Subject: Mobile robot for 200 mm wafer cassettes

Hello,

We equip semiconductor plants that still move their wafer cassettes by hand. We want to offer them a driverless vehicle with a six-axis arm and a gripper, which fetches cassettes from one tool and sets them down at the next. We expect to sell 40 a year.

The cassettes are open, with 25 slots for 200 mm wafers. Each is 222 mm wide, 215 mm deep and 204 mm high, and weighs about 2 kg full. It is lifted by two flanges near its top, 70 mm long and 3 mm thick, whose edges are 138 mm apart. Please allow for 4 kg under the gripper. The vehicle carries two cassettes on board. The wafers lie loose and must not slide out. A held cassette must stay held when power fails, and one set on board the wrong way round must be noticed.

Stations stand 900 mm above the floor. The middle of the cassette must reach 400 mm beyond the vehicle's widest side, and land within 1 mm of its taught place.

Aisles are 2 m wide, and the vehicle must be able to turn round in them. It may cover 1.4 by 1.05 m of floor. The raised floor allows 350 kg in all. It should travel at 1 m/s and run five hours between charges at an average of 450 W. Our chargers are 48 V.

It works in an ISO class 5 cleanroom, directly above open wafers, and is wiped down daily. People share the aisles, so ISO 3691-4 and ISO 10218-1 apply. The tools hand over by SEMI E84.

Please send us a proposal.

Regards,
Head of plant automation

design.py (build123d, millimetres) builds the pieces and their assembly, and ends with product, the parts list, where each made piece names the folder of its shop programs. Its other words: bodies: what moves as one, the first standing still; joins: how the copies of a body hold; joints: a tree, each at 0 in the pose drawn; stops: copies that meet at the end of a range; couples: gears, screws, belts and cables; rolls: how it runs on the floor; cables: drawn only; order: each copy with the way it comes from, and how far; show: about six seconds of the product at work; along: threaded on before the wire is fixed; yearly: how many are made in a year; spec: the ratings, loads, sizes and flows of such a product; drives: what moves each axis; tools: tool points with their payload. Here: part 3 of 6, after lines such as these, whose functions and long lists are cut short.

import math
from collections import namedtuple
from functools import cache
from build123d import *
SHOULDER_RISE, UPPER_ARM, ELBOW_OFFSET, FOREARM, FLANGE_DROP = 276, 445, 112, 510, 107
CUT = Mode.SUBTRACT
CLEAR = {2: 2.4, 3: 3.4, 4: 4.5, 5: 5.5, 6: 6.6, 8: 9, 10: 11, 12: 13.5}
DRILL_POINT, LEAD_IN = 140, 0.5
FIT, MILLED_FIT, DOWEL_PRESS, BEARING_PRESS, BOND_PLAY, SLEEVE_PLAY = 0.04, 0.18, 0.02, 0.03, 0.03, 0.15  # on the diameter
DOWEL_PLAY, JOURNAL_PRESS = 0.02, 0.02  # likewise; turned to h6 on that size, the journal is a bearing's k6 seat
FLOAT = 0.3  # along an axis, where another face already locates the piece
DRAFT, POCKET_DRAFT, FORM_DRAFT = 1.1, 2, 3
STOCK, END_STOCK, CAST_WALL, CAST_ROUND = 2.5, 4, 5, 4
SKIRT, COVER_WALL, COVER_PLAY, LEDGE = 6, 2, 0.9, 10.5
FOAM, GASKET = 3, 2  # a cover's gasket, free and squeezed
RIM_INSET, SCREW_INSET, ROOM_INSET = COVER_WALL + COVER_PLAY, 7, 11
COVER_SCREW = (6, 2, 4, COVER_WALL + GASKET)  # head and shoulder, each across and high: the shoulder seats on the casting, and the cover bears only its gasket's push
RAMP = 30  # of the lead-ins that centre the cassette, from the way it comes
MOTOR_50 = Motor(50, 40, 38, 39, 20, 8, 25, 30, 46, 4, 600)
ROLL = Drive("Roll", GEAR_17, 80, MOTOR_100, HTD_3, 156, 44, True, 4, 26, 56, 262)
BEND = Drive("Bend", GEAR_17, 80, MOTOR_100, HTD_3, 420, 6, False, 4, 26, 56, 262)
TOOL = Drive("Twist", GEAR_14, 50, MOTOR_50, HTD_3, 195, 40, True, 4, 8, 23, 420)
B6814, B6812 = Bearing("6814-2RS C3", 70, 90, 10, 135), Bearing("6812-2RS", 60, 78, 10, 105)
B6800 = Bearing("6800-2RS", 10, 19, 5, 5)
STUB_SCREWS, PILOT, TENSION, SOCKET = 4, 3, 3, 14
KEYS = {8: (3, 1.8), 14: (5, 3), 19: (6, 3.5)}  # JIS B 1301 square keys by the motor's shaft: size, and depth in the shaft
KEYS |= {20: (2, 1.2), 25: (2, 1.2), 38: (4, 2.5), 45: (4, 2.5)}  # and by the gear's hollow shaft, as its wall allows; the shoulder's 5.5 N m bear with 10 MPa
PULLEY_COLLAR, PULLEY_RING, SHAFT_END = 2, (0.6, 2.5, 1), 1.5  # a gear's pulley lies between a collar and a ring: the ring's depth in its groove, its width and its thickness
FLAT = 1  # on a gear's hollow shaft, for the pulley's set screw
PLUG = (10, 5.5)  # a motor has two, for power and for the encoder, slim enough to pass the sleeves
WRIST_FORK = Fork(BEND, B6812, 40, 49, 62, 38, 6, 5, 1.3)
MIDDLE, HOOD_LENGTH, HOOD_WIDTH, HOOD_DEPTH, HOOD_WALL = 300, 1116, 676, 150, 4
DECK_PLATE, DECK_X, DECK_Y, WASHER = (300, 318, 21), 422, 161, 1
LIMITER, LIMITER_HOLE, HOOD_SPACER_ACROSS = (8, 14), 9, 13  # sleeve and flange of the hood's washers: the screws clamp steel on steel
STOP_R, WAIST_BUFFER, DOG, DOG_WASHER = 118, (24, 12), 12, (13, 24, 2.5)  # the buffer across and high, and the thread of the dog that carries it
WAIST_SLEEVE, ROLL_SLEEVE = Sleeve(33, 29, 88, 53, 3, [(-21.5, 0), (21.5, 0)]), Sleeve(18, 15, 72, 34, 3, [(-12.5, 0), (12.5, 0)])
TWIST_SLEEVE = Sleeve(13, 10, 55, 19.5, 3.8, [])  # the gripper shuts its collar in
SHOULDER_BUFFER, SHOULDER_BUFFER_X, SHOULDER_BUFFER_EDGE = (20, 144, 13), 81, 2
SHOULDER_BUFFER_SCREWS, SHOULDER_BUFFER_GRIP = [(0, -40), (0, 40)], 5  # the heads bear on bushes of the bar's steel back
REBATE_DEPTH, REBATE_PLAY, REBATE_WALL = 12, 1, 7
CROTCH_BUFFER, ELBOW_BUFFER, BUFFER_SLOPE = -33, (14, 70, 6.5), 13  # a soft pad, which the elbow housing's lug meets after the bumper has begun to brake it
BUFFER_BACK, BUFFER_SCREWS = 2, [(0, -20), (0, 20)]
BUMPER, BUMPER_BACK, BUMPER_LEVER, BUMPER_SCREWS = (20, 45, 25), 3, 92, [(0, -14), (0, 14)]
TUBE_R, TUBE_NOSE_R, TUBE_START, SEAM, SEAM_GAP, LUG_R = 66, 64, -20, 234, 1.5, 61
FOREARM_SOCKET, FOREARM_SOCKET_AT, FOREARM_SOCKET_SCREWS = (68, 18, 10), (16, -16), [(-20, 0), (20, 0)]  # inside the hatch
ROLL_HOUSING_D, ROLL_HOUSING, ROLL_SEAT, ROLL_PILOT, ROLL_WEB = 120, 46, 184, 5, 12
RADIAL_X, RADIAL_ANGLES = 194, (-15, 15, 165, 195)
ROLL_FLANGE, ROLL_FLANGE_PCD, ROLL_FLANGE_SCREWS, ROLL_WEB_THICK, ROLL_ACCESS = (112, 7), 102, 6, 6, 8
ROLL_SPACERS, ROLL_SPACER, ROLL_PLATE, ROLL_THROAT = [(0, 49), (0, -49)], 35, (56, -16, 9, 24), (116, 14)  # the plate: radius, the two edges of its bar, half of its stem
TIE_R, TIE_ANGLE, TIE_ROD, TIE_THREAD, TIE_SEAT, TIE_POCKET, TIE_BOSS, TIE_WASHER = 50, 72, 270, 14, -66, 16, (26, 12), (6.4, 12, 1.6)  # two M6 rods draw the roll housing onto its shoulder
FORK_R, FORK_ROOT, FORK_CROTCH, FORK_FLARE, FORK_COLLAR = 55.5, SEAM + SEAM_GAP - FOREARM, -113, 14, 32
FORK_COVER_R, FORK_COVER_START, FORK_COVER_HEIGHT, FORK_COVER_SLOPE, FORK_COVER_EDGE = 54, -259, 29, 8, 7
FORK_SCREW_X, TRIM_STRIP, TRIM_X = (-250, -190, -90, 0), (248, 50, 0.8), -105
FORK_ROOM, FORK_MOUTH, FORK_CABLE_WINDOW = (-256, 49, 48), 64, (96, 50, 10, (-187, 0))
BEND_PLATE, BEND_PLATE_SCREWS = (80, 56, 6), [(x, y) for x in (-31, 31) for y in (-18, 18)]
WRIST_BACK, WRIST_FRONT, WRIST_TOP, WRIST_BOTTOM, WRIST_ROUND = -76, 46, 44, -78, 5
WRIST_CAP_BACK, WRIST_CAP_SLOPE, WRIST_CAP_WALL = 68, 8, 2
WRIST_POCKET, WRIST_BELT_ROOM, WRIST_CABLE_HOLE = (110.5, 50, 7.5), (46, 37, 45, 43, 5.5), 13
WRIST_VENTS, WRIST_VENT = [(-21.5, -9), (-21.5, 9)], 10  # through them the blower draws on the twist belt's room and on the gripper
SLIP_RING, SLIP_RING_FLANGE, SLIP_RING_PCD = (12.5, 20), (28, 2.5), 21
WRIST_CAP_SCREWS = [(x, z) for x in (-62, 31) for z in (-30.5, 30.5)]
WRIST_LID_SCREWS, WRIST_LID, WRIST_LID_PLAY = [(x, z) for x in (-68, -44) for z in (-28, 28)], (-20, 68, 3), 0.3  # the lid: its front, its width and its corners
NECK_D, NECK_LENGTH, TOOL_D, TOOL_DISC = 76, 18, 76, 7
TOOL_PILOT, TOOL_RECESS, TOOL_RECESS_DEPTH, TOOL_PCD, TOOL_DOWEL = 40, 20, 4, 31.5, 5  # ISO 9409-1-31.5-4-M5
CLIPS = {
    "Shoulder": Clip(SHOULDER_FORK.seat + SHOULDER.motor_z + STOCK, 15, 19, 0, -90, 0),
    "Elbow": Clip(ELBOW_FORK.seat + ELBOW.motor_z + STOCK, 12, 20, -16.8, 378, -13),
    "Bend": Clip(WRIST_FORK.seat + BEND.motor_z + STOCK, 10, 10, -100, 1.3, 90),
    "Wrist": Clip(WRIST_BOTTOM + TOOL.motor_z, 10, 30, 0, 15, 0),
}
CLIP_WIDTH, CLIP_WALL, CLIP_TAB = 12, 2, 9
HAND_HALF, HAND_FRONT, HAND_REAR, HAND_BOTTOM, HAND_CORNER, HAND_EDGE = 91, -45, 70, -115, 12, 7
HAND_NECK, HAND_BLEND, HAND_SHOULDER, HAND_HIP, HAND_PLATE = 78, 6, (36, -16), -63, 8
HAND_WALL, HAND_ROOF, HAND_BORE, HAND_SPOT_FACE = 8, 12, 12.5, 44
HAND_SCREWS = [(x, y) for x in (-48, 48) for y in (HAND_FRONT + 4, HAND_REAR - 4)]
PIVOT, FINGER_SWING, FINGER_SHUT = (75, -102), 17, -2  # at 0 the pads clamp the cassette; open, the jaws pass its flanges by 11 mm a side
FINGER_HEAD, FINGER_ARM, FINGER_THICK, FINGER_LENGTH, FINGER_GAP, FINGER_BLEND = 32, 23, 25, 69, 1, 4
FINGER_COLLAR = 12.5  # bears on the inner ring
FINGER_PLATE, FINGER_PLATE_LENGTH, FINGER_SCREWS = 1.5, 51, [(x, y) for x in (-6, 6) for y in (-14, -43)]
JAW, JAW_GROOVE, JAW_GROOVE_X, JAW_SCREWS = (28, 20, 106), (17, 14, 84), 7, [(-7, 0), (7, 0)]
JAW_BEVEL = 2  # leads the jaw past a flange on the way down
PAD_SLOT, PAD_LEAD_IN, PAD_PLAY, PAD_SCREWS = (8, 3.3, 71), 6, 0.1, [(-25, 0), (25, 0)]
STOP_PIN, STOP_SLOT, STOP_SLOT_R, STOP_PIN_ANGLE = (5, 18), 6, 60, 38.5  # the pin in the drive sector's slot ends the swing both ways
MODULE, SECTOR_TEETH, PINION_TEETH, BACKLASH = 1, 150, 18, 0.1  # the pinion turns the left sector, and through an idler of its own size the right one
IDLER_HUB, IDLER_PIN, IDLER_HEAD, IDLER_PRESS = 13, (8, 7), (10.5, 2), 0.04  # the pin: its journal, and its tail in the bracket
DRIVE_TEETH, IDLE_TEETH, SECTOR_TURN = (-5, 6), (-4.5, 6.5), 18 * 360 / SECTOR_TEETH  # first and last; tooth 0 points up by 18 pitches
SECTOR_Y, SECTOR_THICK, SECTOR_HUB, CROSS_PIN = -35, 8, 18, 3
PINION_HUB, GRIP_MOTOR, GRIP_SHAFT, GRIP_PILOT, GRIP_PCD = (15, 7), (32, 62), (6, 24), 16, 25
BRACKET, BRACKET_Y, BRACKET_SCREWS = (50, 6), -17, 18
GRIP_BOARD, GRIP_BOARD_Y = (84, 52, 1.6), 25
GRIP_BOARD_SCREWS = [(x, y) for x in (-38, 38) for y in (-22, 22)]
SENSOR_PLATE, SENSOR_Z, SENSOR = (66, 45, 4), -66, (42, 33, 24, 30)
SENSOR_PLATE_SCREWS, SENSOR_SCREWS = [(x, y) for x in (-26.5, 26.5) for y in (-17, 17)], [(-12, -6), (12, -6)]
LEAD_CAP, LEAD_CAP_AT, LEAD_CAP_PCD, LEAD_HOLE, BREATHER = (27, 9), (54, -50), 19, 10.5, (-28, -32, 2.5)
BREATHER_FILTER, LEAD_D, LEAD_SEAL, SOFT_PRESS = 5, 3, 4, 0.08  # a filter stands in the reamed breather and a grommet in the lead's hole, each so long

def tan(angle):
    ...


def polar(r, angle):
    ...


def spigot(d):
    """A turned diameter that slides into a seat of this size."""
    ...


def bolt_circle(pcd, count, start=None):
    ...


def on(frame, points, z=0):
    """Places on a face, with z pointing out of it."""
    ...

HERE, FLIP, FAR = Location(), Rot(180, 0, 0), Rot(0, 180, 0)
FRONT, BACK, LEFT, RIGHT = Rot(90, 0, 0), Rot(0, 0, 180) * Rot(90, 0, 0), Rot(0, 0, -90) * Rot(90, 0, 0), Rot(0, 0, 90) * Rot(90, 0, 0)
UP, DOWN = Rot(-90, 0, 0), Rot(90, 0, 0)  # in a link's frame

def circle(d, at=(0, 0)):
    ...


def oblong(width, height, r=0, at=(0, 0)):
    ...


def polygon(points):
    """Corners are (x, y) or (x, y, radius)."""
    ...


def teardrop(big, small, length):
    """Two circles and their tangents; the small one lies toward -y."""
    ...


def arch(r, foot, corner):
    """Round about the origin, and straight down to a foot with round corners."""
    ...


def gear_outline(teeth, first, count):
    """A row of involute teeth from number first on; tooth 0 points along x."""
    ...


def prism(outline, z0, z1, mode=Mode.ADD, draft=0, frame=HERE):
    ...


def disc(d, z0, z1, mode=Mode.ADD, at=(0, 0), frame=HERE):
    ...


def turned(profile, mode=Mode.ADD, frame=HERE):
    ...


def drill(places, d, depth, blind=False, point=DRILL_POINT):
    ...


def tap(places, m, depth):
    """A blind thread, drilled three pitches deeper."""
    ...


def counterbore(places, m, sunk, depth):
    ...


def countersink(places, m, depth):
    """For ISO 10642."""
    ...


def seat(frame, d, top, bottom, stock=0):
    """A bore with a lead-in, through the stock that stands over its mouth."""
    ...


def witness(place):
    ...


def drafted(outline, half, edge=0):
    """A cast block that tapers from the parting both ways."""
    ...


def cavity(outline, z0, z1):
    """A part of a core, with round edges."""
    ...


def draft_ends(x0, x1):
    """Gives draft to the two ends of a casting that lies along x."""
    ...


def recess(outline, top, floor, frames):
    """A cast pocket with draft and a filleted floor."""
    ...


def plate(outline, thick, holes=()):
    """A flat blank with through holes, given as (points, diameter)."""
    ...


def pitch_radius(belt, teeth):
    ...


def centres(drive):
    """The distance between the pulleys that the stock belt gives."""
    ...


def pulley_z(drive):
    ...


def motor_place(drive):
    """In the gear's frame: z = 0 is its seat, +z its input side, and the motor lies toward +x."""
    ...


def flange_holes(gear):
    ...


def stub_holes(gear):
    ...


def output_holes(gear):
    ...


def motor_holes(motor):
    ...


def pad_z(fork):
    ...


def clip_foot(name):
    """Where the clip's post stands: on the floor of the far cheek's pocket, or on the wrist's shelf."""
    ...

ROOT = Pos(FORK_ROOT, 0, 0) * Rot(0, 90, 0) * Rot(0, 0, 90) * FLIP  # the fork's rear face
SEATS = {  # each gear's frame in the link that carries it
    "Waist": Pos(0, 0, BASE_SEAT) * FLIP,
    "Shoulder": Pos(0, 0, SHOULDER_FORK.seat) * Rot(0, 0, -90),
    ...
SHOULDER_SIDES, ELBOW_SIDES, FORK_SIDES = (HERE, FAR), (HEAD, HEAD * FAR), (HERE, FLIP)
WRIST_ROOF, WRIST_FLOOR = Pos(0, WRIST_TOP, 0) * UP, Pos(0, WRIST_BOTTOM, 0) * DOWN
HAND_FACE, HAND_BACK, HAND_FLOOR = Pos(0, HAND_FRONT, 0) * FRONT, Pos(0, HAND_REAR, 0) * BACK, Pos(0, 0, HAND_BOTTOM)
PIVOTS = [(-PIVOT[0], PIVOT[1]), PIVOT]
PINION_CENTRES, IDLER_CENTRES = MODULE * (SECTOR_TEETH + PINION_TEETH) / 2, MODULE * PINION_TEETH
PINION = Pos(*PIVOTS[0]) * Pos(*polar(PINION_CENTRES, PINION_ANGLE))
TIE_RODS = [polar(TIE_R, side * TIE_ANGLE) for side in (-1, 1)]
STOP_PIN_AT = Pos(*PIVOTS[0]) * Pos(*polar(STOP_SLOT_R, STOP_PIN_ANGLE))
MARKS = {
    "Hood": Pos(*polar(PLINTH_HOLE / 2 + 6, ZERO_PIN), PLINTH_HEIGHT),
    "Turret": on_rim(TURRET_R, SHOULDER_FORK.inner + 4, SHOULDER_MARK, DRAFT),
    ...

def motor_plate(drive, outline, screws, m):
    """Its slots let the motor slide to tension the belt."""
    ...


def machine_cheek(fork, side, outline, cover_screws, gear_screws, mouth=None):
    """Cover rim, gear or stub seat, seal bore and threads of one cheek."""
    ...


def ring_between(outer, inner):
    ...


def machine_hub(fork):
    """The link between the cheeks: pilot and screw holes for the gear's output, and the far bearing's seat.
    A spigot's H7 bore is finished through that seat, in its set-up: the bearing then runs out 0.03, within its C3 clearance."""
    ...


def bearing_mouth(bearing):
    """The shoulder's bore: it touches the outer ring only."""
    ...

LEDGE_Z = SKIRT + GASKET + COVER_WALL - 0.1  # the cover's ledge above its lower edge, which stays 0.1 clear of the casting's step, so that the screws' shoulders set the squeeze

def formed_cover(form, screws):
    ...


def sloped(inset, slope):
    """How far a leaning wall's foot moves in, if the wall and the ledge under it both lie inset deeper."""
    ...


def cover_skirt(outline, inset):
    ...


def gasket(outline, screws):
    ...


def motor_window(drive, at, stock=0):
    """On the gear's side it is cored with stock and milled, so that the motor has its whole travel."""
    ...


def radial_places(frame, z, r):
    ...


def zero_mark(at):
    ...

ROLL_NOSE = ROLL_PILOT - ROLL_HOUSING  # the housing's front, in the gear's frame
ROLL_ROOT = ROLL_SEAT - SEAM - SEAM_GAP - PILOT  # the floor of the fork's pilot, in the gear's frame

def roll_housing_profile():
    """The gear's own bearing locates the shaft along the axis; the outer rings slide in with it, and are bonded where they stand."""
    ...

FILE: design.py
def make_roll_housing():
    with BuildPart() as housing:
        turned(roll_housing_profile())
        tap(on(HERE, flange_holes(ROLL.gear)), ROLL.gear.flange_m, 9)
        tap(on(HERE, TIE_RODS, ROLL_PILOT), 6, TIE_THREAD + 2)
        tap(on(HERE, ROLL_SPACERS, ROLL_PILOT), 4, 10)
        drill(on(HERE, bolt_circle(ROLL_FLANGE_PCD, ROLL_FLANGE_SCREWS, 0), ROLL_PILOT), ROLL_ACCESS + 0.2, ROLL_HOUSING)  # the driver's way to the fork's screws, plugged afterwards
        tap(radial_places(HERE, ROLL_SEAT - RADIAL_X, ROLL_HOUSING_D / 2), 4, 9)
    return housing.part


def roll_shaft_profile():
    """The inner rings turn under the load, so they are pressed on, up to the shoulder."""
    gear, journal, flange, thick = ROLL.gear, (B6814.bore + JOURNAL_PRESS) / 2, spigot(ROLL_FLANGE[0]), ROLL_FLANGE[1]
    bore, web = ROLL_SLEEVE.outside / 2, -gear.reach - ROLL_WEB_THICK
    return [(journal - 4, ROLL_ROOT, 1), (flange / 2, ROLL_ROOT, LEAD_IN), (flange / 2, ROLL_ROOT + thick, LEAD_IN), (journal + 2.5, ROLL_ROOT + thick), (journal + 2.5, ROLL_NOSE), (journal, ROLL_NOSE),
            (journal, PILOT - gear.reach, LEAD_IN), (gear.output / 2, PILOT - gear.reach, LEAD_IN), (gear.output / 2, -gear.reach), (bore, -gear.reach), (bore, web, LEAD_IN), (journal - 4, web)]


def make_roll_shaft():
    with BuildPart() as shaft:
        turned(roll_shaft_profile())
        drill(on(HERE, output_holes(ROLL.gear), -ROLL.gear.reach), CLEAR[ROLL.gear.output_m], ROLL_WEB_THICK)
        drill(on(HERE, ROLL_SLEEVE.screws, -ROLL.gear.reach), 3, ROLL_WEB_THICK)
        drill(on(HERE, bolt_circle(ROLL_FLANGE_PCD, ROLL_FLANGE_SCREWS, 0), ROLL_ROOT + ROLL_FLANGE[1]), CLEAR[4], ROLL_FLANGE[1])
    return shaft.part


def make_roll_motor_plate():
    """A tee, which passes between the tie rods."""
    axis, (r, back, front, half) = (-centres(ROLL), 0), ROLL_PLATE
    side = [(back, 2 * r), (front, 2 * r), (front, half, 6), (2 * r, half)]
    with BuildSketch() as outline:
        add(polygon(side + [(x, -y, *rest) for x, y, *rest in side[::-1]]))
        Circle(r, mode=Mode.INTERSECT)
    with BuildPart() as carrier:
        add(motor_plate(ROLL, Pos(*axis) * outline.sketch, [(x + axis[0], y) for x, y in ROLL_SPACERS], 4))
        drill([Pos(*axis, ROLL.plate)], ROLL_SLEEVE.outside + TENSION + 1, ROLL.plate)
    return carrier.part


# ---- Fork
def fork_outline(inset):
    return Rot(0, 0, -90) * arch(FORK_COVER_R - inset, -FORK_COVER_START - inset, max(8 - inset, 1) if inset < LEDGE else 10)


FORK_SCREWS = [(x, side * (FORK_COVER_R - SCREW_INSET)) for x in FORK_SCREW_X for side in (-1, 1)]
BEND_MOTOR = SEATS["Bend"] * motor_place(BEND)
BEND_PAD = oblong(BEND_PLATE[0] + 6, BEND_PLATE[1] + 3, 8, (-centres(BEND), 0))


@cache
def fork_block():
    fork, wide = WRIST_FORK, 2 * TUBE_NOSE_R
    with BuildPart() as block:
        drafted(Rot(0, 0, -90) * arch(FORK_R, -FORK_ROOT, 0), fork.rim + STOCK)
        turned([(0, -3), (TUBE_NOSE_R - 1, -3), (TUBE_NOSE_R + 22, -3 - FORK_FLARE), (wide, -FOREARM), (0, -FOREARM)], Mode.INTERSECT, ROOT)
        turned([(0, 2 * STOCK), (TUBE_NOSE_R, 2 * STOCK), (TUBE_NOSE_R, -8), (FORK_R - 3, -FORK_COLLAR), (0, -FORK_COLLAR)], frame=ROOT)
        draft_ends(FORK_ROOT - END_STOCK, 2 * FORK_R)
        recess(fork_outline(ROOM_INSET), fork.rim + STOCK, pad_z(fork) + STOCK, FORK_SIDES)
    return block.part


def fork_gap():
    reach = FORK_R + 30
    return oblong(reach - FORK_CROTCH, 2 * reach, 10, ((reach + FORK_CROTCH) / 2, 0))


@cache
def fork_cores():
    fork, (start, high, half) = WRIST_FORK, FORK_ROOM
    end = FORK_CROTCH - CAST_WALL
    with BuildPart() as gap:
        cavity(fork_gap(), -fork.inner, fork.inner)
        disc(fork.drive.gear.seal - 2 * STOCK, -fork.rim - STOCK, fork.rim + STOCK)
    with BuildPart() as hollow:
        cavity(oblong(end - start, 2 * high, 2 * CAST_ROUND, ((start + end) / 2, 0)), -half, half)
        disc(FORK_MOUTH, -FORK_COLLAR, STOCK, frame=ROOT)
        prism(motor_window(BEND, (-centres(BEND), 0), STOCK), 0, fork.rim + STOCK)
        prism(oblong(*FORK_CABLE_WINDOW), -fork.rim - STOCK, 0)
    return gap.part, hollow.part


def make_fork():
    fork = WRIST_FORK
    with BuildPart() as casting:
        add(fork_block())
        add(fork_cores(), mode=CUT)
        for side, holes in zip(FORK_SIDES, (flange_holes, stub_holes)):
            machine_cheek(fork, side, fork_outline, FORK_SCREWS, holes(fork.drive.gear), pad_z(fork) + STOCK)
        prism(BEND_PAD, pad_z(fork), fork.rim, CUT)
        prism(motor_window(BEND, (-centres(BEND), 0)), FORK_ROOM[2], pad_z(fork), CUT)
        drill(on(BEND_MOTOR, BEND_PLATE_SCREWS), 4, pad_z(fork) - FORK_ROOM[2])
        tap([FLIP * clip_foot("Bend")], 4, 8)
        disc(3 * TUBE_R, 0, 2 * STOCK, CUT, frame=ROOT)
        seat(ROOT, ROLL_FLANGE[0], 0, -PILOT)
        tap(on(ROOT, bolt_circle(ROLL_FLANGE_PCD, ROLL_FLANGE_SCREWS, 0), -PILOT), 4, 10.5)
        zero_mark((FORK_ROOT, 0))
        witness(MARKS["Fork"])
    return casting.part


def make_bend_motor_plate():
    return motor_plate(BEND, oblong(*BEND_PLATE), BEND_PLATE_SCREWS, 4)


@cache
def fork_form(inset):
    foot = sloped(inset, FORK_COVER_SLOPE)
    with BuildPart() as form:
        prism(Rot(0, 0, -90) * arch(FORK_COVER_R - LEDGE - foot, -FORK_COVER_START - LEDGE - 4 - foot, 14 - foot), LEDGE_Z - inset, FORK_COVER_HEIGHT - inset, draft=FORK_COVER_SLOPE)
        fillet(form.edges().group_by(Axis.Z)[-1], FORK_COVER_EDGE - inset)
        add(cover_skirt(fork_outline, inset))
    return form.part


def make_fork_cover():
    return formed_cover(fork_form, FORK_SCREWS)


def make_fork_gasket():
    return gasket(fork_outline, FORK_SCREWS)


def make_trim_strip():
    return plate(oblong(*TRIM_STRIP[:2], 2), TRIM_STRIP[2])


# ---- Wrist
WRIST_HALF = WRIST_FORK.face
WRIST_SHELF = WRIST_BOTTOM + TOOL.motor_z


def wrist_outline():
    back, front, half = WRIST_BACK, WRIST_FRONT, WRIST_HALF
    return polygon([(back, -half, 3), (front, -half, WRIST_ROUND), (front, half, WRIST_ROUND), (back, half, 3)])


def wrist_pocket():
    length, width, r = WRIST_POCKET
    return oblong(length, width, r, (WRIST_BACK + STOCK + length / 2, 0))


def belt_rooms():
    round_d, channel, length, width, r = WRIST_BELT_ROOM
    return [circle(round_d), oblong(centres(TOOL), channel, r, (-centres(TOOL) / 2, 0)), oblong(length, width, r, (TENSION / 2 - centres(TOOL), 0))]


def twist_slots(points, width):
    """The motor slides toward the gear to take the belt, and back to tension it."""
    return [oblong(width + TENSION + 1, width, width, (x - centres(TOOL) + (TENSION - 1) / 2, y)) for x, y in points]


def lid_outline(inset=0, back=WRIST_BACK):
    front, width, r = WRIST_LID
    return oblong(front - inset - back, width - 2 * inset, r, ((front - inset + back) / 2, 0))


def lid_recess():
    return lid_outline(back=WRIST_BACK - 2 * WRIST_LID[2])


def make_wrist_body():
    fork, gear = WRIST_FORK, TOOL.gear
    with BuildPart() as body:
        prism(wrist_outline(), WRIST_BOTTOM, WRIST_TOP, frame=UP)
        prism(wrist_pocket(), WRIST_SHELF, WRIST_TOP, CUT, frame=UP)
        for room in belt_rooms():
            prism(room, WRIST_BOTTOM, WRIST_SHELF - TOOL.plate, CUT, frame=UP)
        seat(WRIST_FLOOR, gear.flange, 0, -gear.thick)
        tap(on(WRIST_FLOOR, flange_holes(gear), -gear.thick), gear.flange_m, 9)
        prism(lid_recess(), -COVER_SCREW[3], 0, CUT, frame=WRIST_FLOOR)
        for slot in twist_slots([(0, 0)], TOOL.motor.pilot + 0.3) + twist_slots(motor_holes(TOOL.motor), CLEAR[TOOL.motor.m]):
            prism(slot, WRIST_SHELF - TOOL.plate, WRIST_SHELF, CUT, frame=UP)
        drill(on(UP, WRIST_VENTS, WRIST_SHELF), WRIST_VENT, TOOL.plate)
        disc(WRIST_CABLE_HOLE, WRIST_BOTTOM, WRIST_SHELF, CUT, frame=UP)
        drill(on(UP, bolt_circle(SLIP_RING_PCD, 3), WRIST_SHELF), 3, TOOL.plate)
        drill([UP * clip_foot("Wrist")], 4, TOOL.plate)
        machine_hub(fork)
        disc(bearing_mouth(fork.bearing), -WRIST_HALF, 1 - WRIST_POCKET[1] / 2, CUT)
        tap(on(WRIST_ROOF, WRIST_CAP_SCREWS), 3, 7)
        tap(on(WRIST_FLOOR, WRIST_LID_SCREWS, -COVER_SCREW[3]), 3, 7)
        witness(MARKS["Wrist"])
    return body.part


def make_wrist_cap():
    high = WRIST_CAP_BACK - WRIST_TOP
    with BuildPart() as cap:
        for outline, drop, mode in ((wrist_outline(), 0, Mode.ADD), (wrist_pocket(), WRIST_CAP_WALL, CUT)):
            with BuildPart(mode=mode):
                prism(outline, 0, high)
                split(bisect_by=Plane(Pos(WRIST_BACK, 0, high - drop) * Rot(0, WRIST_CAP_SLOPE, 0)), keep=Keep.BOTTOM)
        counterbore(on(HERE, WRIST_CAP_SCREWS, high), 3, high - 3, high)
    return cap.part


def wrist_lid_blank(play, thick):
    with BuildPart() as lid:
        add(plate(lid_outline(play), thick, [(WRIST_LID_SCREWS, CLEAR[COVER_SCREW[2]])]))
        disc(TOOL.gear.flange + 2 * play, 0, thick, CUT)
    return lid.part


def make_wrist_lid():
    return wrist_lid_blank(WRIST_LID_PLAY, COVER_WALL)


def make_wrist_gasket():
    """It lines the whole lid, and presses on the twist gear's flange and on the walls of the recess."""
    return wrist_lid_blank(-WRIST_LID_PLAY, FOAM)


def neck_profile():
    """It bears on the gear's flange only, and clamps it into the wrist body."""
    gear, land = TOOL.gear, TOOL.gear.flange / 2 - FLOAT
    return [(gear.output / 2 + 1, -NECK_LENGTH, 0.3), (NECK_D / 2, -NECK_LENGTH, LEAD_IN), (NECK_D / 2, -FLOAT, 0.3), (land, -FLOAT), (land - FLOAT, 0), (gear.seal / 2, 0, 0.3),
            (gear.seal / 2, -gear.seal_width), (gear.output / 2 + 1, -gear.seal_width)]


def make_wrist_neck():
    with BuildPart() as neck:
        turned(neck_profile())
        counterbore(on(FLIP, flange_holes(TOOL.gear), NECK_LENGTH), TOOL.gear.flange_m, 4, NECK_LENGTH)
        witness(MARKS["Neck"])
    return neck.part


TOOL_BACK = FLANGE_DROP + WRIST_BOTTOM - TOOL.gear.reach  # the gear's output face above the flange's face


def tool_profile():
    hub, nose, bore, top = TOOL.gear.output / 2, TOOL.gear.shaft / 2 + 0.2, TWIST_SLEEVE.outside / 2, PILOT + TOOL_DISC
    return [(TOOL_RECESS / 2, 0, LEAD_IN), (spigot(TOOL_PILOT) / 2, 0, LEAD_IN), (spigot(TOOL_PILOT) / 2, PILOT), (TOOL_D / 2, PILOT, LEAD_IN), (TOOL_D / 2, top, LEAD_IN), (hub, top), (hub, TOOL_BACK),
            (nose, TOOL_BACK), (nose, TOOL_BACK + PILOT, LEAD_IN), (bore, TOOL_BACK + PILOT, LEAD_IN), (bore, TOOL_RECESS_DEPTH), (TOOL_RECESS / 2, TOOL_RECESS_DEPTH)]


def make_tool_flange():
    with BuildPart() as flange:
        turned(tool_profile())
        counterbore(on(FLIP, output_holes(TOOL.gear)), TOOL.gear.output_m, TOOL_BACK - 6, TOOL_BACK)
        drill(on(FLIP, bolt_circle(TOOL_PCD, 4)), 5, TOOL_BACK)
        drill([FLIP * Pos(TOOL_PCD / 2, 0)], TOOL_DOWEL, TOOL_BACK)  # H7; the pin belongs to the tool
        witness(MARKS["Tool"])
    return flange.part


# ---- Gripper
def hand_outline(inset=0, stock=0):
    return oblong(2 * (HAND_HALF - inset), HAND_REAR - HAND_FRONT + 2 * (stock - inset), HAND_CORNER - min(inset, 6), (0, (HAND_FRONT + HAND_REAR) / 2))


def hand_gable(inset):
    (x, z), wide = HAND_SHOULDER, HAND_HALF + 10
    hip = z + (HAND_HIP - z) * (wide - x) / (HAND_HALF - x)
    drop = inset * math.hypot(1, (HAND_HIP - z) / (HAND_HALF - x))
    return polygon([(-wide, 2 * HAND_BOTTOM), (wide, 2 * HAND_BOTTOM), (wide, hip - drop), (x, z - drop, 14), (-x, z - drop, 14), (-wide, hip - drop)])


def hand_mouth():
    return oblong(2 * (HAND_HALF - CAST_WALL), HAND_REAR - HAND_FRONT - 2 * HAND_WALL + 2, 6, (0, (HAND_FRONT + HAND_REAR) / 2))


@cache
def hand_core():
    with BuildPart() as room:
        prism(hand_mouth(), HAND_BOTTOM - STOCK, 0, draft=DRAFT)
        prism(hand_gable(CAST_WALL), -HAND_HALF, HAND_HALF, Mode.INTERSECT, frame=FRONT)
        fillet(gable_edges(room), CAST_ROUND - 1)
    return room.part


def gable_edges(builder):
    """Where the roof meets the walls."""
    return builder.edges().filter_by(lambda e: e.bounding_box().min.Z > HAND_HIP - 12 and not (e.geom_type == GeomType.LINE and e.bounding_box().size.Y > 70 and abs(e.center().X) < HAND_HALF - 15))


@cache
def hand_block():
    foot = HAND_BOTTOM - STOCK
    with BuildPart() as casting:
        prism(hand_outline(stock=STOCK + 1), foot, 0, draft=DRAFT)
        prism(hand_gable(0), -HAND_HALF, HAND_HALF, Mode.INTERSECT, frame=FRONT)
        fillet(gable_edges(casting), HAND_EDGE)
        body = casting.part
        neck = prism(circle(HAND_NECK + 2), HAND_HIP / 2, PILOT - 0.5 + STOCK, draft=POCKET_DRAFT)
        fillet(new_edges(body, neck, combined=casting.part), HAND_BLEND)
    return casting.part


def make_gripper_housing():
    with BuildPart() as housing:
        add(hand_block())
        add(hand_core(), mode=CUT)
        prism(oblong(3 * HAND_HALF, HAND_REAR - HAND_FRONT, 0, (0, (HAND_FRONT + HAND_REAR) / 2)), HAND_BOTTOM, PILOT - 0.5, Mode.INTERSECT)
        seat(HERE, TOOL_PILOT, PILOT - 0.5, 0)
        disc(HAND_SPOT_FACE, HAND_BOTTOM, -HAND_ROOF, CUT)
        drill([HERE], HAND_BORE, HAND_ROOF)
        drill(on(HERE, bolt_circle(TOOL_PCD, 4)), CLEAR[5], HAND_ROOF)
        drill([Pos(TOOL_PCD / 2, 0)], TOOL_DOWEL - DOWEL_PRESS, HAND_ROOF)
        tap(on(HAND_FLOOR * FLIP, [(x, -y) for x, y in HAND_SCREWS]), 3, 8)
        for face in (HAND_FACE, HAND_BACK):
            for pivot in on(face, PIVOTS):
                seat(pivot, B6800.outside - BEARING_PRESS / 2, 0, -B6800.width)
                disc(bearing_mouth(B6800), -HAND_WALL - 1, 0, CUT, frame=pivot)
        drill(on(HAND_FACE * Pos(0, SENSOR_Z), SENSOR_PLATE_SCREWS), 3, HAND_WALL + 2)
        drill(on(HAND_FACE * Pos(*LEAD_CAP_AT), bolt_circle(LEAD_CAP_PCD, 3, 80)), 2, HAND_WALL + 2)
        drill([HAND_FACE * Pos(*LEAD_CAP_AT)], LEAD_HOLE, HAND_WALL + 2)
        drill([HAND_FACE * Pos(*BREATHER[:2])], BREATHER[2], HAND_WALL + 2)
        drill([HAND_FACE * STOP_PIN_AT], STOP_PIN[0] - DOWEL_PRESS, HAND_WALL + 2)
    return housing.part


BRACKET_AT = Pos(0, BRACKET_Y + BRACKET[1], 0) * FRONT * PINION
BRACKET_FOOT = PINION.position.Y - HAND_BOTTOM
BRACKET_HOLES = [(side * BRACKET_SCREWS, BRACKET_Y + BRACKET[1] / 2) for side in (-1, 1)]
IDLER_LENGTH = BRACKET_Y - SECTOR_Y - FLOAT
BOARD_HOLES = [(x, y + GRIP_BOARD_Y) for x, y in GRIP_BOARD_SCREWS]


def make_gripper_plate():
    with BuildPart() as bottom:
        prism(hand_outline(), -HAND_PLATE, 0)
        counterbore(on(FLIP, [(x, -y) for x, y in HAND_SCREWS + BRACKET_HOLES], HAND_PLATE), 3, 4, HAND_PLATE)
        drill(on(HERE, BOARD_HOLES), 3, HAND_PLATE)
    return bottom.part


def bracket_outline():
    """About the motor's axis; the idler stands beside it."""
    half, middle, top = BRACKET[0] / 2, IDLER_CENTRES / 2, GRIP_MOTOR[0] / 2
    return polygon([(middle - half, -BRACKET_FOOT), (middle + half, -BRACKET_FOOT), (middle + half, top, 6), (middle - half, top, 6)])


def make_motor_bracket():
    thick = BRACKET[1]
    with BuildPart() as bracket:
        add(plate(bracket_outline(), thick, [([(0, 0)], GRIP_PILOT), (bolt_circle(GRIP_PCD, 4), CLEAR[3]), ([(IDLER_CENTRES, 0)], IDLER_PIN[1])]))
        tap(on(Pos(IDLER_CENTRES / 2, -BRACKET_FOOT, thick / 2) * DOWN, [(-BRACKET_SCREWS, 0), (BRACKET_SCREWS, 0)]), 3, 8)
    return bracket.part


def make_gripper_board():
    return plate(oblong(*GRIP_BOARD[:2]), GRIP_BOARD[2], [(GRIP_BOARD_SCREWS, 3.2)])


def sector_blank(first, last):
    hub, tip = SECTOR_HUB / 2, MODULE * (SECTOR_TEETH / 2 + 1)
    start, end, tangent = 360 * (first - 0.5) / SECTOR_TEETH, 360 * (last + 0.5) / SECTOR_TEETH, math.degrees(math.acos(hub / tip))
    with BuildSketch() as blank:
        with BuildLine():
            ThreePointArc(polar(tip, start), polar(tip, (start + end) / 2), polar(tip, end))
            Line(polar(tip, end), polar(hub, end + tangent))
            ThreePointArc(polar(hub, end + tangent), polar(hub, 180), polar(hub, start - tangent))
            Line(polar(hub, start - tangent), polar(tip, start))
        make_face()
    return blank.sketch


SECTOR_PIN_HOLE = Rot(0, 0, -SECTOR_TURN) * Pos(0, -SECTOR_HUB, SECTOR_THICK / 2) * DOWN


def sector(first, last):
    with BuildPart() as gear:
        prism(sector_blank(first, last), 0, SECTOR_THICK)
        prism(polygon([*gear_outline(SECTOR_TEETH, first - 1, round(last - first) + 3), polar(4 * SECTOR_HUB, 120), polar(4 * SECTOR_HUB, 240)]), 0, SECTOR_THICK, Mode.INTERSECT)
        disc(B6800.bore, 0, SECTOR_THICK, CUT)
        drill([SECTOR_PIN_HOLE], CROSS_PIN, 2 * SECTOR_HUB)
    return gear.part


def stop_slot_ends():
    play = math.degrees((STOP_SLOT - STOP_PIN[0]) / 2 / STOP_SLOT_R)
    return STOP_PIN_ANGLE - SECTOR_TURN + FINGER_SHUT + play, STOP_PIN_ANGLE - SECTOR_TURN + FINGER_SWING - play


def make_drive_sector():
    start, end = stop_slot_ends()
    with BuildSketch() as slot:
        with BuildLine(mode=Mode.PRIVATE):
            track = CenterArc((0, 0), STOP_SLOT_R, start, end - start)
        SlotArc(track, STOP_SLOT)
    with BuildPart() as gear:
        add(sector(*DRIVE_TEETH))
        prism(slot.sketch, 0, SECTOR_THICK, CUT)
    return gear.part


def make_idle_sector():
    return sector(*IDLE_TEETH)


def pinion_profile():
    bore, tip, (hub, length) = GRIP_SHAFT[0] / 2, MODULE * (PINION_TEETH / 2 + 1), PINION_HUB
    return [(bore, -length, 0.3), (hub / 2, -length, 0.3), (hub / 2, 0), (tip, 0), (tip, SECTOR_THICK), (bore, SECTOR_THICK, 0.3)]


PINION_SCREW = Pos(0, PINION_HUB[0] / 2, -PINION_HUB[1] / 2) * UP


def pinion_teeth():
    prism(ring_between(circle(3 * PINION_HUB[0]), polygon(gear_outline(PINION_TEETH, 0, PINION_TEETH))), 0, SECTOR_THICK, CUT)


def make_pinion():
    with BuildPart() as pinion:
        turned(pinion_profile())
        pinion_teeth()
        drill([PINION_SCREW], 3, PINION_HUB[0] / 2)
    return pinion.part


def idler_profile():
    bore, tip, hub, tail = IDLER_PIN[0] / 2, MODULE * (PINION_TEETH / 2 + 1), IDLER_HUB / 2, SECTOR_THICK - IDLER_LENGTH
    head, floor = IDLER_HEAD[0] / 2 + FLOAT, SECTOR_THICK - IDLER_HEAD[1] - FLOAT
    return [(bore, tail, 0.3), (hub, tail, 0.3), (hub, 0), (tip, 0), (tip, SECTOR_THICK), (head, SECTOR_THICK, 0.3), (head, floor), (bore, floor)]


def make_idler():
    with BuildPart() as idler:
        turned(idler_profile())
        pinion_teeth()
    return idler.part


def idler_pin_profile():
    """Its shoulder stops on the bracket's face at z = 0, and so leaves the idler its end play."""
    journal, tail, (head, high) = spigot(IDLER_PIN[0]) / 2, (IDLER_PIN[1] + IDLER_PRESS) / 2, IDLER_HEAD
    top, end = IDLER_LENGTH + FLOAT, FLOAT - BRACKET[1]
    return [(0, end), (tail, end, LEAD_IN), (tail, 0), (journal, 0), (journal, top - high), (head / 2, top - high), (head / 2, top, 0.3), (0, top)]


def make_idler_pin():
    with BuildPart() as pin:
        turned(idler_pin_profile())
    return pin.part


SHAFT_NOSE = FINGER_GAP + FINGER_THICK - 5  # ahead of the housing's face
REAR_BEARING = HAND_FRONT - HAND_REAR
SHAFT_TAIL = REAR_BEARING - FLOAT  # the washer seats on the shaft, and doesn't load the bearings
SHAFT_PINS = (FINGER_GAP + FINGER_THICK / 2 - 2, HAND_FRONT - SECTOR_Y - SECTOR_THICK / 2)


def finger_shaft_profile():
    return [(0, SHAFT_TAIL), (B6800.bore / 2, SHAFT_TAIL, LEAD_IN), (B6800.bore / 2, SHAFT_NOSE, LEAD_IN), (0, SHAFT_NOSE)]


def make_finger_shaft():
    with BuildPart() as shaft:
        turned(finger_shaft_profile())
        tap([Pos(0, 0, SHAFT_TAIL) * FLIP], 5, 10)
        drill([Pos(0, B6800.bore / 2, z) * UP for z in SHAFT_PINS], CROSS_PIN - DOWEL_PRESS, B6800.bore)
    return shaft.part


def finger_outline(inset, length, foot=False):
    with BuildSketch() as outline:
        side = [(FINGER_ARM / 2, 0), (FINGER_ARM / 2, JAW[1] + 3 - length, FINGER_BLEND), (JAW[0] / 2, JAW[1] - length), (JAW[0] / 2, JAW_BEVEL - length), (JAW[0] / 2 - JAW_BEVEL, -length)]
        arm = polygon(side + [(-x, *rest) for x, *rest in side[::-1]]) if foot else oblong(FINGER_ARM - 2 * inset, length, 3, (0, -length / 2))
        add([circle(FINGER_HEAD - 2 * inset), arm])
        fillet(outline.vertices().filter_by(lambda v: abs(abs(v.X) - FINGER_ARM / 2 + inset) < 0.01 and -FINGER_HEAD / 2 < v.Y < 0), FINGER_BLEND)
    return outline.sketch


JAW_Y = JAW[1] / 2 - FINGER_LENGTH


def make_finger():
    face = FINGER_GAP + FINGER_THICK
    with BuildPart() as finger:
        prism(finger_outline(0, FINGER_LENGTH, foot=True), FINGER_GAP, face)
        disc(FINGER_COLLAR, 0, FINGER_GAP)
        disc(B6800.bore, 0, face, CUT)
        drill([Pos(0, FINGER_HEAD / 2, SHAFT_PINS[0]) * UP], CROSS_PIN, FINGER_HEAD - 3, blind=True)
        tap(on(HERE, FINGER_SCREWS, face), 2, 5)
        counterbore(on(Pos(0, JAW_Y), JAW_SCREWS, face), 4, 5, FINGER_THICK)
    return finger.part


def make_finger_plate():
    return plate(finger_outline(1.5, FINGER_PLATE_LENGTH), FINGER_PLATE, [(FINGER_SCREWS, CLEAR[2])])


JAW_SIDE = Pos(JAW[0] / 2, 0, -JAW[2] / 2) * Rot(0, 90, 0)
PAD_SEAT = JAW_SIDE * Pos(JAW_GROOVE_X, 0)
PAD_SCREW_PLACES = on(PAD_SEAT * FLIP, PAD_SCREWS, JAW[0])


def jaw_groove(play=0, x=JAW_GROOVE_X):
    return oblong(JAW_GROOVE[2] - play, JAW_GROOVE[1] - play, 3.5, (x, 0))


def make_jaw():
    """Its groove takes the pad; turned over, it serves the other finger."""
    with BuildPart() as jaw:
        prism(oblong(*JAW[:2]), -JAW[2], 0)
        chamfer(jaw.edges().filter_by(Axis.Z).group_by(Axis.X)[-1], JAW_BEVEL)
        prism(jaw_groove(), -JAW_GROOVE[0], 0, CUT, frame=JAW_SIDE)
        chamfer(jaw.faces().sort_by(Axis.X)[-1].inner_wires()[0].edges(), LEAD_IN)
        tap(on(HERE, JAW_SCREWS), 4, 12)
        countersink(PAD_SCREW_PLACES, 3, JAW[0] - JAW_GROOVE[0])
    return jaw.part

def pad_slot(grown=0):
    _, high, length = PAD_SLOT
    return oblong(length + 2 * grown, high + 2 * grown, high + grown)


def make_jaw_pad():
    """The ramps centre the cassette's flange, the slot keeps it from tipping, and the slot's floor clamps its edge."""
    with BuildPart() as pad:
        prism(jaw_groove(PAD_PLAY, 0), -JAW_GROOVE[0], 0)
        prism(pad_slot(), -PAD_SLOT[0], 0, CUT)
        prism(pad_slot(PAD_LEAD_IN * tan(RAMP)), 0, -PAD_LEAD_IN, CUT, RAMP)
        tap(on(FLIP, PAD_SCREWS, JAW_GROOVE[0]), 3, 6)
    return pad.part


def make_sensor_plate():
    with BuildPart() as carrier:
        add(plate(oblong(*SENSOR_PLATE[:2], 2), SENSOR_PLATE[2], [(SENSOR_PLATE_SCREWS, CLEAR[3])]))
        countersink(on(FLIP, [(x, -y) for x, y in SENSOR_SCREWS]), 3, SENSOR_PLATE[2])
    return carrier.part


def make_lead_cap():
    d, high = LEAD_CAP
    with BuildPart() as cap:
        disc(d, 0, high)
        fillet(cap.edges().group_by(Axis.Z)[-1], 1)
        disc(LEAD_HOLE + 2, 0, high - 2, CUT)
        prism(Rot(0, 0, 260) * oblong(d / 2 + 1, 4.5, 0, (d / 4, 0)), 0, high - 3, CUT)
        counterbore(on(HERE, bolt_circle(LEAD_CAP_PCD, 3, 80), high), 2, 2, high)
    return cap.part


# ---- Bought: strain-wave units, in the gear's frame
@cache
def gear_housing(gear):
    """Flange with the crossed-roller outer ring and the flexspline."""
    spline, back, shaft = gear.size * 1.27, gear.thick - 4, gear.shaft / 2 + 0.05
    with BuildPart() as housing:
        turned([(gear.output / 2 + 0.05, 0), (gear.flange / 2, 0, 0.3), (gear.flange / 2, gear.thick, 0.3), (shaft, gear.thick), (shaft, back), (spline - 0.8, back),
                (spline - 0.8, 6 - gear.reach), (spline, 6 - gear.reach), (spline, back), (gear.output / 2 + 0.05, back)])
        drill(on(HERE, flange_holes(gear), gear.thick), CLEAR[gear.flange_m], gear.thick)
    return housing.part


@cache
def gear_output(gear):
    """Circular spline with the crossed-roller inner ring."""
    spline, shaft = gear.size * 1.27 + 0.1, gear.shaft / 2 + 0.2
    with BuildPart() as output:
        turned([(shaft, -gear.reach), (gear.output / 2, -gear.reach, LEAD_IN), (gear.output / 2, gear.thick - 4.05), (spline, gear.thick - 4.05), (spline, 5.9 - gear.reach), (shaft, 5.9 - gear.reach)])
        if gear.spigot:
            turned([(shaft, -gear.reach), (shaft, -gear.reach - PILOT), (gear.spigot / 2, -gear.reach - PILOT, LEAD_IN), (gear.spigot / 2, -gear.reach)])
        drill(on(FLIP, output_holes(gear), gear.reach), gear.output_m, 3 * gear.output_m)
    return output.part


def key(d, z0, z1, mode=Mode.ADD):
    size, sunk = KEYS[d]
    prism(oblong(size, size, 0, (d / 2 - sunk + size / 2, 0)), z0, z1, mode)


@cache
def wave_generator(drive):
    gear, (sunk, _, thick), foot = drive.gear, PULLEY_RING, pulley_z(drive)
    cam, shaft, start = gear.size * 1.27 - 0.85, gear.shaft / 2, 4 - gear.reach
    groove, collar = foot + pulley_width(drive.belt, drive.belt.big), shaft + PULLEY_COLLAR
    end = groove + thick + SHAFT_END
    with BuildPart() as generator:
        turned([(gear.bore / 2, start), (shaft, start), (shaft, start + 2), (cam, start + 2), (cam, start + 2 + gear.size / 3), (shaft, start + 2 + gear.size / 3),
                (shaft, foot - PULLEY_COLLAR), (collar, foot - PULLEY_COLLAR), (collar, foot), (shaft, foot),
                (shaft, groove), (shaft - sunk, groove), (shaft - sunk, groove + thick), (shaft, groove + thick), (shaft, end, LEAD_IN), (gear.bore / 2, end)])
        prism(oblong(2 * FLAT, gear.shaft, 0, (-shaft, 0)), foot, groove, CUT)
        key(gear.shaft, foot + 1, groove - 1)
    return generator.part


def pulley_ring(drive):
    sunk, wide, thick = PULLEY_RING
    bore = drive.gear.shaft - 2 * sunk
    with BuildPart() as ring:
        add(washer(bore, bore + 2 * wide, thick))
        prism(oblong(wide, bore, 0, (0, bore / 2)), 0, thick, CUT)
    return ring.part


@cache
def lip_seal(gear):
    inside, outside, width = gear.output / 2, gear.seal / 2, gear.seal_width
    with BuildPart() as seal:
        turned([(outside, 0), (outside, -width), (inside + 1.2, -width), (inside, -width / 3), (inside + 1, -width / 5), (inside + 2, 1 - width), (outside - 1.2, 1 - width), (outside - 1.2, 0)])
    return seal.part


@cache
def inner_ring(bearing):
    r = bearing.bore / 2
    with BuildPart() as ring:
        turned([(r, 0, 0.3), (r + (bearing.outside - bearing.bore) * 0.16, 0), (r + (bearing.outside - bearing.bore) * 0.16, bearing.width), (r, bearing.width, 0.3)])
    return ring.part


@cache
def outer_ring(bearing):
    r, span, width = bearing.outside / 2, bearing.outside - bearing.bore, bearing.width
    land, lip = r - span * 0.16, bearing.bore / 2 + span * 0.16 + 0.02
    with BuildPart() as ring:
        turned([(land, 0), (r, 0, 0.3), (r, width, 0.3), (land, width), (land, width - 0.5), (lip, width - 0.5), (lip, 0.5), (land, 0.5)])
    return ring.part


# ---- Bought: servo motors, from the mounting face
def motor_square(side):
    with BuildSketch() as square:
        Rectangle(side, side)
        chamfer(square.vertices(), side / 10)
    return square.sketch


@cache
def stator(motor):
    with BuildPart() as case:
        prism(motor_square(motor.side), -motor.case, 0)
        disc(motor.pilot, 0, 2.5)
        disc(motor.shaft + 0.1, -motor.case, 2.5, CUT)
        disc(motor.side / 2 + 1, 6 - motor.case, -8, CUT)
        drill(on(HERE, motor_holes(motor)), motor.m, 2.5 * motor.m)
    return case.part


@cache
def rotor(motor):
    with BuildPart() as shaft:
        disc(motor.shaft, 2 - motor.case - motor.brake, motor.shaft_length)
        disc(motor.side / 2, 6.1 - motor.case, -8.1)
        key(motor.shaft, 12, motor.shaft_length - 1)
    return shaft.part


@cache
def brake(motor):
    with BuildPart() as case:
        prism(motor_square(motor.side), -motor.case - motor.brake, -motor.case)
        chamfer(case.edges().group_by(Axis.Z)[-1], 0.5)
        disc(motor.shaft + 0.1, -motor.case - motor.brake, -motor.case, CUT)
    return case.part


def socket_at(motor):
    """The face of the two keyed sockets: angled at the rear, or at the side of the smallest motor."""
    if motor is MOTOR_50:
        return Pos(-motor.side / 2, 0, -motor.case - motor.brake - SOCKET / 2) * Rot(0, -90, 0)
    return Pos(SOCKET / 2, 0, -motor.case - motor.brake - motor.encoder - SOCKET / 2) * Rot(0, 90, 0)


@cache
def encoder(motor):
    top, x, y = -motor.case - motor.brake, PLUG[0] / 2, PLUG[1] / 2
    with BuildPart() as cap:
        disc(motor.side - 4, top - motor.encoder, top)
        fillet(cap.edges().group_by(Axis.Z)[0], 3)
        prism(oblong(SOCKET, SOCKET), -SOCKET, 0, frame=socket_at(motor))
        for mouth in on(socket_at(motor), [(0, -y - 0.5), (0, y + 0.5)]):
            prism(polygon([(-x, -y), (x, -y), (x, y - 2), (x - 2, y), (-x, y)]), -1, 0, CUT, frame=mouth)
    return cap.part


# ---- Bought: pulleys and belts
def pulley_flange(belt):
    return (belt.pulley - belt.width - 1) / 2


def pulley_width(belt, teeth):
    return belt.pulley - pulley_flange(belt) * (teeth == belt.big)


def set_screw_seat(belt, teeth, bore):
    return bore / 2 - FLAT * (teeth == belt.big)


def set_screw_length(belt, teeth, bore):
    room = pitch_radius(belt, teeth) - belt.pitch_line - belt.tooth - set_screw_seat(belt, teeth, bore)
    return max(length for length in (3, 4, 5, 6, 8) if length <= min(room, 2 * belt.set_m))


def set_screw_at(belt, teeth, bore):
    return Pos(-set_screw_seat(belt, teeth, bore) - set_screw_length(belt, teeth, bore), 0, belt.pulley / 2) * Rot(0, -90, 0)


@cache
def pulley(belt, teeth, bore):
    """Only the motor's pulley has flanges, so that the belt slides onto the gear's. Each is keyed; the set screw takes up the play."""
    r, side = pitch_radius(belt, teeth) - belt.pitch_line, pulley_flange(belt)
    with BuildSketch() as toothed:
        Circle(r)
        with PolarLocations(r, teeth, start_angle=180 / teeth):
            SlotOverall(2 * belt.tooth, 0.6 * belt.pitch, mode=CUT)
    with BuildPart() as wheel:
        prism(toothed.sketch, 0, pulley_width(belt, teeth))
        for z in (0, belt.pulley - side) if teeth == belt.small else ():
            disc(2 * (r + belt.back + 1), z, z + side)
        disc(bore, 0, belt.pulley, CUT)
        key(bore, 0, belt.pulley, CUT)
        drill([Pos(-r, 0, belt.pulley / 2) * Rot(0, -90, 0)], belt.set_m, r)
    return wheel.part


@cache
def timing_belt(drive):
    belt = drive.belt  # only its back is drawn; the teeth lie in the pulleys' grooves
    big, small = (pitch_radius(belt, teeth) - belt.pitch_line + 0.02 for teeth in (belt.big, belt.small))
    start = pulley_z(drive) + (belt.pulley - belt.width) / 2
    with BuildPart() as band:
        prism(Rot(0, 0, 90) * ring_between(teardrop(big + belt.back, small + belt.back, centres(drive)), teardrop(big, small, centres(drive))), start, start + belt.width)
    return band.part


# ---- Bought: fasteners
def hexagon(across):
    with BuildSketch() as outline:
        RegularPolygon(across / 2, 6, major_radius=False)
    return outline.sketch


@cache
def fastener(standard, m, length):
    head, across = {2: (3.8, 1.5), 3: (5.5, 2.5), 4: (7, 3), 5: (8.5, 4), 6: (10, 5), 8: (13, 6), 10: (16, 8), 12: (18, 10)}[m]
    shank = [(0, -length), (m / 2, -length, 0.1 * m)]
    with BuildPart() as screw:
        if standard == "ISO4762":
            turned([*shank, (m / 2, 0), (head / 2, 0), (head / 2, m, 0.08 * m), (0, m)])
            prism(hexagon(across), 0.45 * m, m, CUT)
        elif standard == "ISO7380":
            turned([*shank, (m / 2, 0), (0.95 * m, 0), (0.95 * m, 0.1 * m), (0.75 * m, 0.38 * m), (0.4 * m, 0.55 * m), (0, 0.55 * m)])
            prism(hexagon(0.62 * m), 0.2 * m, m, CUT)
        elif standard == "shoulder screw":
            head, high, shoulder, grip = COVER_SCREW
            turned([*shank, (m / 2, -grip), (shoulder / 2, -grip), (shoulder / 2, 0), (head / 2, 0), (head / 2, high, 0.6), (0, high)])
            prism(hexagon(2), 0.5, high, CUT)
        elif standard == "ISO10642":
            turned([*shank, (m / 2, -0.62 * m), (1.12 * m, 0), (0, 0)])
            prism(hexagon(0.62 * m), -0.4 * m, 0, CUT)
        else:
            turned([*shank, (m / 2, 0), (0, 0)])
            prism(hexagon(m / 2), -0.4 * m, 0, CUT)
    return screw.part


@cache
def dowel(d, length):
    with BuildPart() as pin:
        turned([(0, 0), (d / 2, 0, d / 10), (d / 2, length, d / 10), (0, length)])
    return pin.part


@cache
def nut(m, across, high):
    with BuildPart() as body:
        prism(hexagon(across), 0, high)
        disc(m, 0, high, CUT)
    return body.part


def lock_nut():
    with BuildPart() as body:
        add(nut(12, 18, 10.8))
        turned([(6, 10.8), (8.45, 10.8), (8.45, 14.4, 1.2), (6, 14.4)])
    return body.part


@cache
def washer(bore=5.3, outside=12, thick=WASHER):
    return plate(circle(outside), thick, [([(0, 0)], bore)])


def limiter():
    (sleeve, flange), bore = LIMITER, CLEAR[5]
    with BuildPart() as bush:
        turned([(bore / 2, -HOOD_WALL), (sleeve / 2, -HOOD_WALL), (sleeve / 2, 0), (flange / 2, 0), (flange / 2, WASHER), (bore / 2, WASHER)])
    return bush.part


def tie_rod():
    with BuildPart() as rod:
        turned([(0, -TIE_ROD), (3, -TIE_ROD, 0.6), (3, 0, 0.6), (0, 0)])
    return rod.part


def blanking_plug(hole, length):
    r = hole / 2 + 0.02
    with BuildPart() as plug:
        turned([(0, -length), (r, -length, 0.5), (r, 0), (r + 1, 0), (r + 1, 1.5, 0.5), (0, 1.5)])
    return plug.part


def spacer_thread(m, length, stud):
    return min(2.5 * m, length - 2) if stud else length


@cache
def spacer(m, length, stud, across=None):
    """A hexagon spacer; without a stud it is tapped through."""
    with BuildPart() as post:
        prism(hexagon(across or m + 3 - (m < 4) / 2), 0, length)
        disc(m, length - spacer_thread(m, length, stud), length, CUT)
        if stud:
            disc(m, -stud, 0)
    return post.part


def cable_clip(name):
    bore = CLIPS[name].bore
    eye = (-bore / 2 - CLIP_TAB, bore / 2 + CLIP_WALL)
    with BuildPart() as clip:
        add(plate(oblong(CLIP_WIDTH / 2 - eye[0], CLIP_WIDTH, 0, ((eye[0] + CLIP_WIDTH / 2) / 2, 0)), CLIP_WALL, [([(0, 0)], CLEAR[4])]))
        disc(bore + 2 * CLIP_WALL, -CLIP_WIDTH / 2, CLIP_WIDTH / 2, at=eye, frame=FRONT)
        disc(bore, -CLIP_WIDTH / 2, CLIP_WIDTH / 2, CUT, eye, FRONT)
    return clip.part


def waist_buffer():
    d, high = WAIST_BUFFER
    with BuildPart() as bush:
        turned([(CLEAR[DOG] / 2, 0), (d / 2, 0, 1.5), (d / 2, high, 1.5), (CLEAR[DOG] / 2, high)])
    return bush.part


def shoulder_buffer():
    width, length, high = SHOULDER_BUFFER
    with BuildPart() as bar:
        prism(oblong(width, length), 0, high)
        chamfer(bar.edges().group_by(Axis.Z)[0].sort_by(Axis.X)[:-1], CAST_ROUND - REBATE_PLAY)
        fillet(bar.edges().group_by(Axis.Z)[-1].sort_by(Axis.X)[-1], SHOULDER_BUFFER_EDGE)
        counterbore(on(HERE, SHOULDER_BUFFER_SCREWS, high), 4, high - SHOULDER_BUFFER_GRIP, high)
    return bar.part


def elbow_buffer():
    width, length, high = ELBOW_BUFFER
    with BuildPart() as bar:
        prism(oblong(width, length, 2), 0, 2 * high)
        split(bisect_by=Plane(Pos(0, 0, high) * Rot(0, BUFFER_SLOPE, 0)), keep=Keep.BOTTOM)
        counterbore(on(HERE, BUFFER_SCREWS, 2 * high), 4, 2 * high - BUFFER_BACK, 2 * high)
    return bar.part


def bumper():
    with BuildPart() as bar:
        prism(oblong(*BUMPER[:2], 2), 0, BUMPER[2])
        chamfer(bar.edges().group_by(Axis.Z)[-1], 1)
        counterbore(on(HERE, BUMPER_SCREWS, BUMPER[2]), 4, BUMPER[2] - BUMPER_BACK, BUMPER[2])
    return bar.part


def forearm_socket():
    with BuildPart() as block:
        prism(oblong(*FOREARM_SOCKET[:2], 2), 0, FOREARM_SOCKET[2])
        drill(on(FLIP, FOREARM_SOCKET_SCREWS), 3, 6)
    return block.part


def round_plug(d, length):
    with BuildPart() as plug:
        turned([(0, 0), (d / 2 - 2, 0), (d / 2 - 2, 3), (d / 2, 3, 0.5), (d / 2, 0.7 * length, 0.5), (d / 2 - 3, length), (0, length)])
    return plug.part


def lead_grommet():
    r = LEAD_HOLE / 2 + SOFT_PRESS
    with BuildPart() as bush:
        turned([(LEAD_D / 2, 0), (r, 0, 1), (r, LEAD_SEAL), (LEAD_D / 2, LEAD_SEAL)])
    return bush.part


def slip_ring():
    """Its leads turn the rotor, which is drawn as one with the case"""
    (d, high), (flange, thick) = SLIP_RING, SLIP_RING_FLANGE
    with BuildPart() as capsule:
        turned([(0, -6), (2.5, -6), (2.5, -2), (d / 2, -2), (d / 2, 0), (flange / 2, 0), (flange / 2, thick), (d / 2, thick), (d / 2, high, 0.5), (0, high)])
        drill(on(HERE, bolt_circle(SLIP_RING_PCD, 3), thick), CLEAR[3], thick)
    return capsule.part


@cache
def air_fitting(high, bore, stud):
    with BuildPart() as fitting:
        prism(hexagon(17), 0, 4)
        turned([(bore / 2, -stud), (6, -stud), (6, 0), (7.5, 0), (7.5, high, 1), (bore / 2, high)])
        disc(bore, -stud, high, CUT)
    return fitting.part


# ---- Bought: the gripper's motor and sensor, and the load
def grip_motor():
    d, length = GRIP_MOTOR
    with BuildPart() as case:
        turned([(0, -length), (d / 2 - 2, -length, 1), (d / 2 - 2, -length / 2.5), (d / 2, -length / 2.5), (d / 2, 0), (GRIP_PILOT / 2, 0), (GRIP_PILOT / 2, 2), (GRIP_SHAFT[0] / 2 + 0.05, 2), (GRIP_SHAFT[0] / 2 + 0.05, -12), (0, -12)])
        drill(on(HERE, bolt_circle(GRIP_PCD, 4)), 3, 7)
    return case.part


def grip_shaft():
    d, length = GRIP_SHAFT
    with BuildPart() as shaft:
        disc(d, -11.9, length)
        prism(oblong(d, 1, 0, (0, d / 2)), 6, length, CUT)
    return shaft.part


def distance_sensor():
    width, high, top, bottom = SENSOR
    with BuildPart() as sensor:
        prism(polygon([(0, 7), (0, 7 - high), (bottom, 7 - high, 2), (top, 7, 2)]), -width / 2, width / 2, frame=Rot(0, -90, 0))
        prism(oblong(26, 12, 2, (0, -bottom / 2)), 7 - high, 8 - high, CUT, frame=UP)  # window
        drill(on(FLIP, [(x, -y) for x, y in SENSOR_SCREWS]), 3, 8)
    return sensor.part
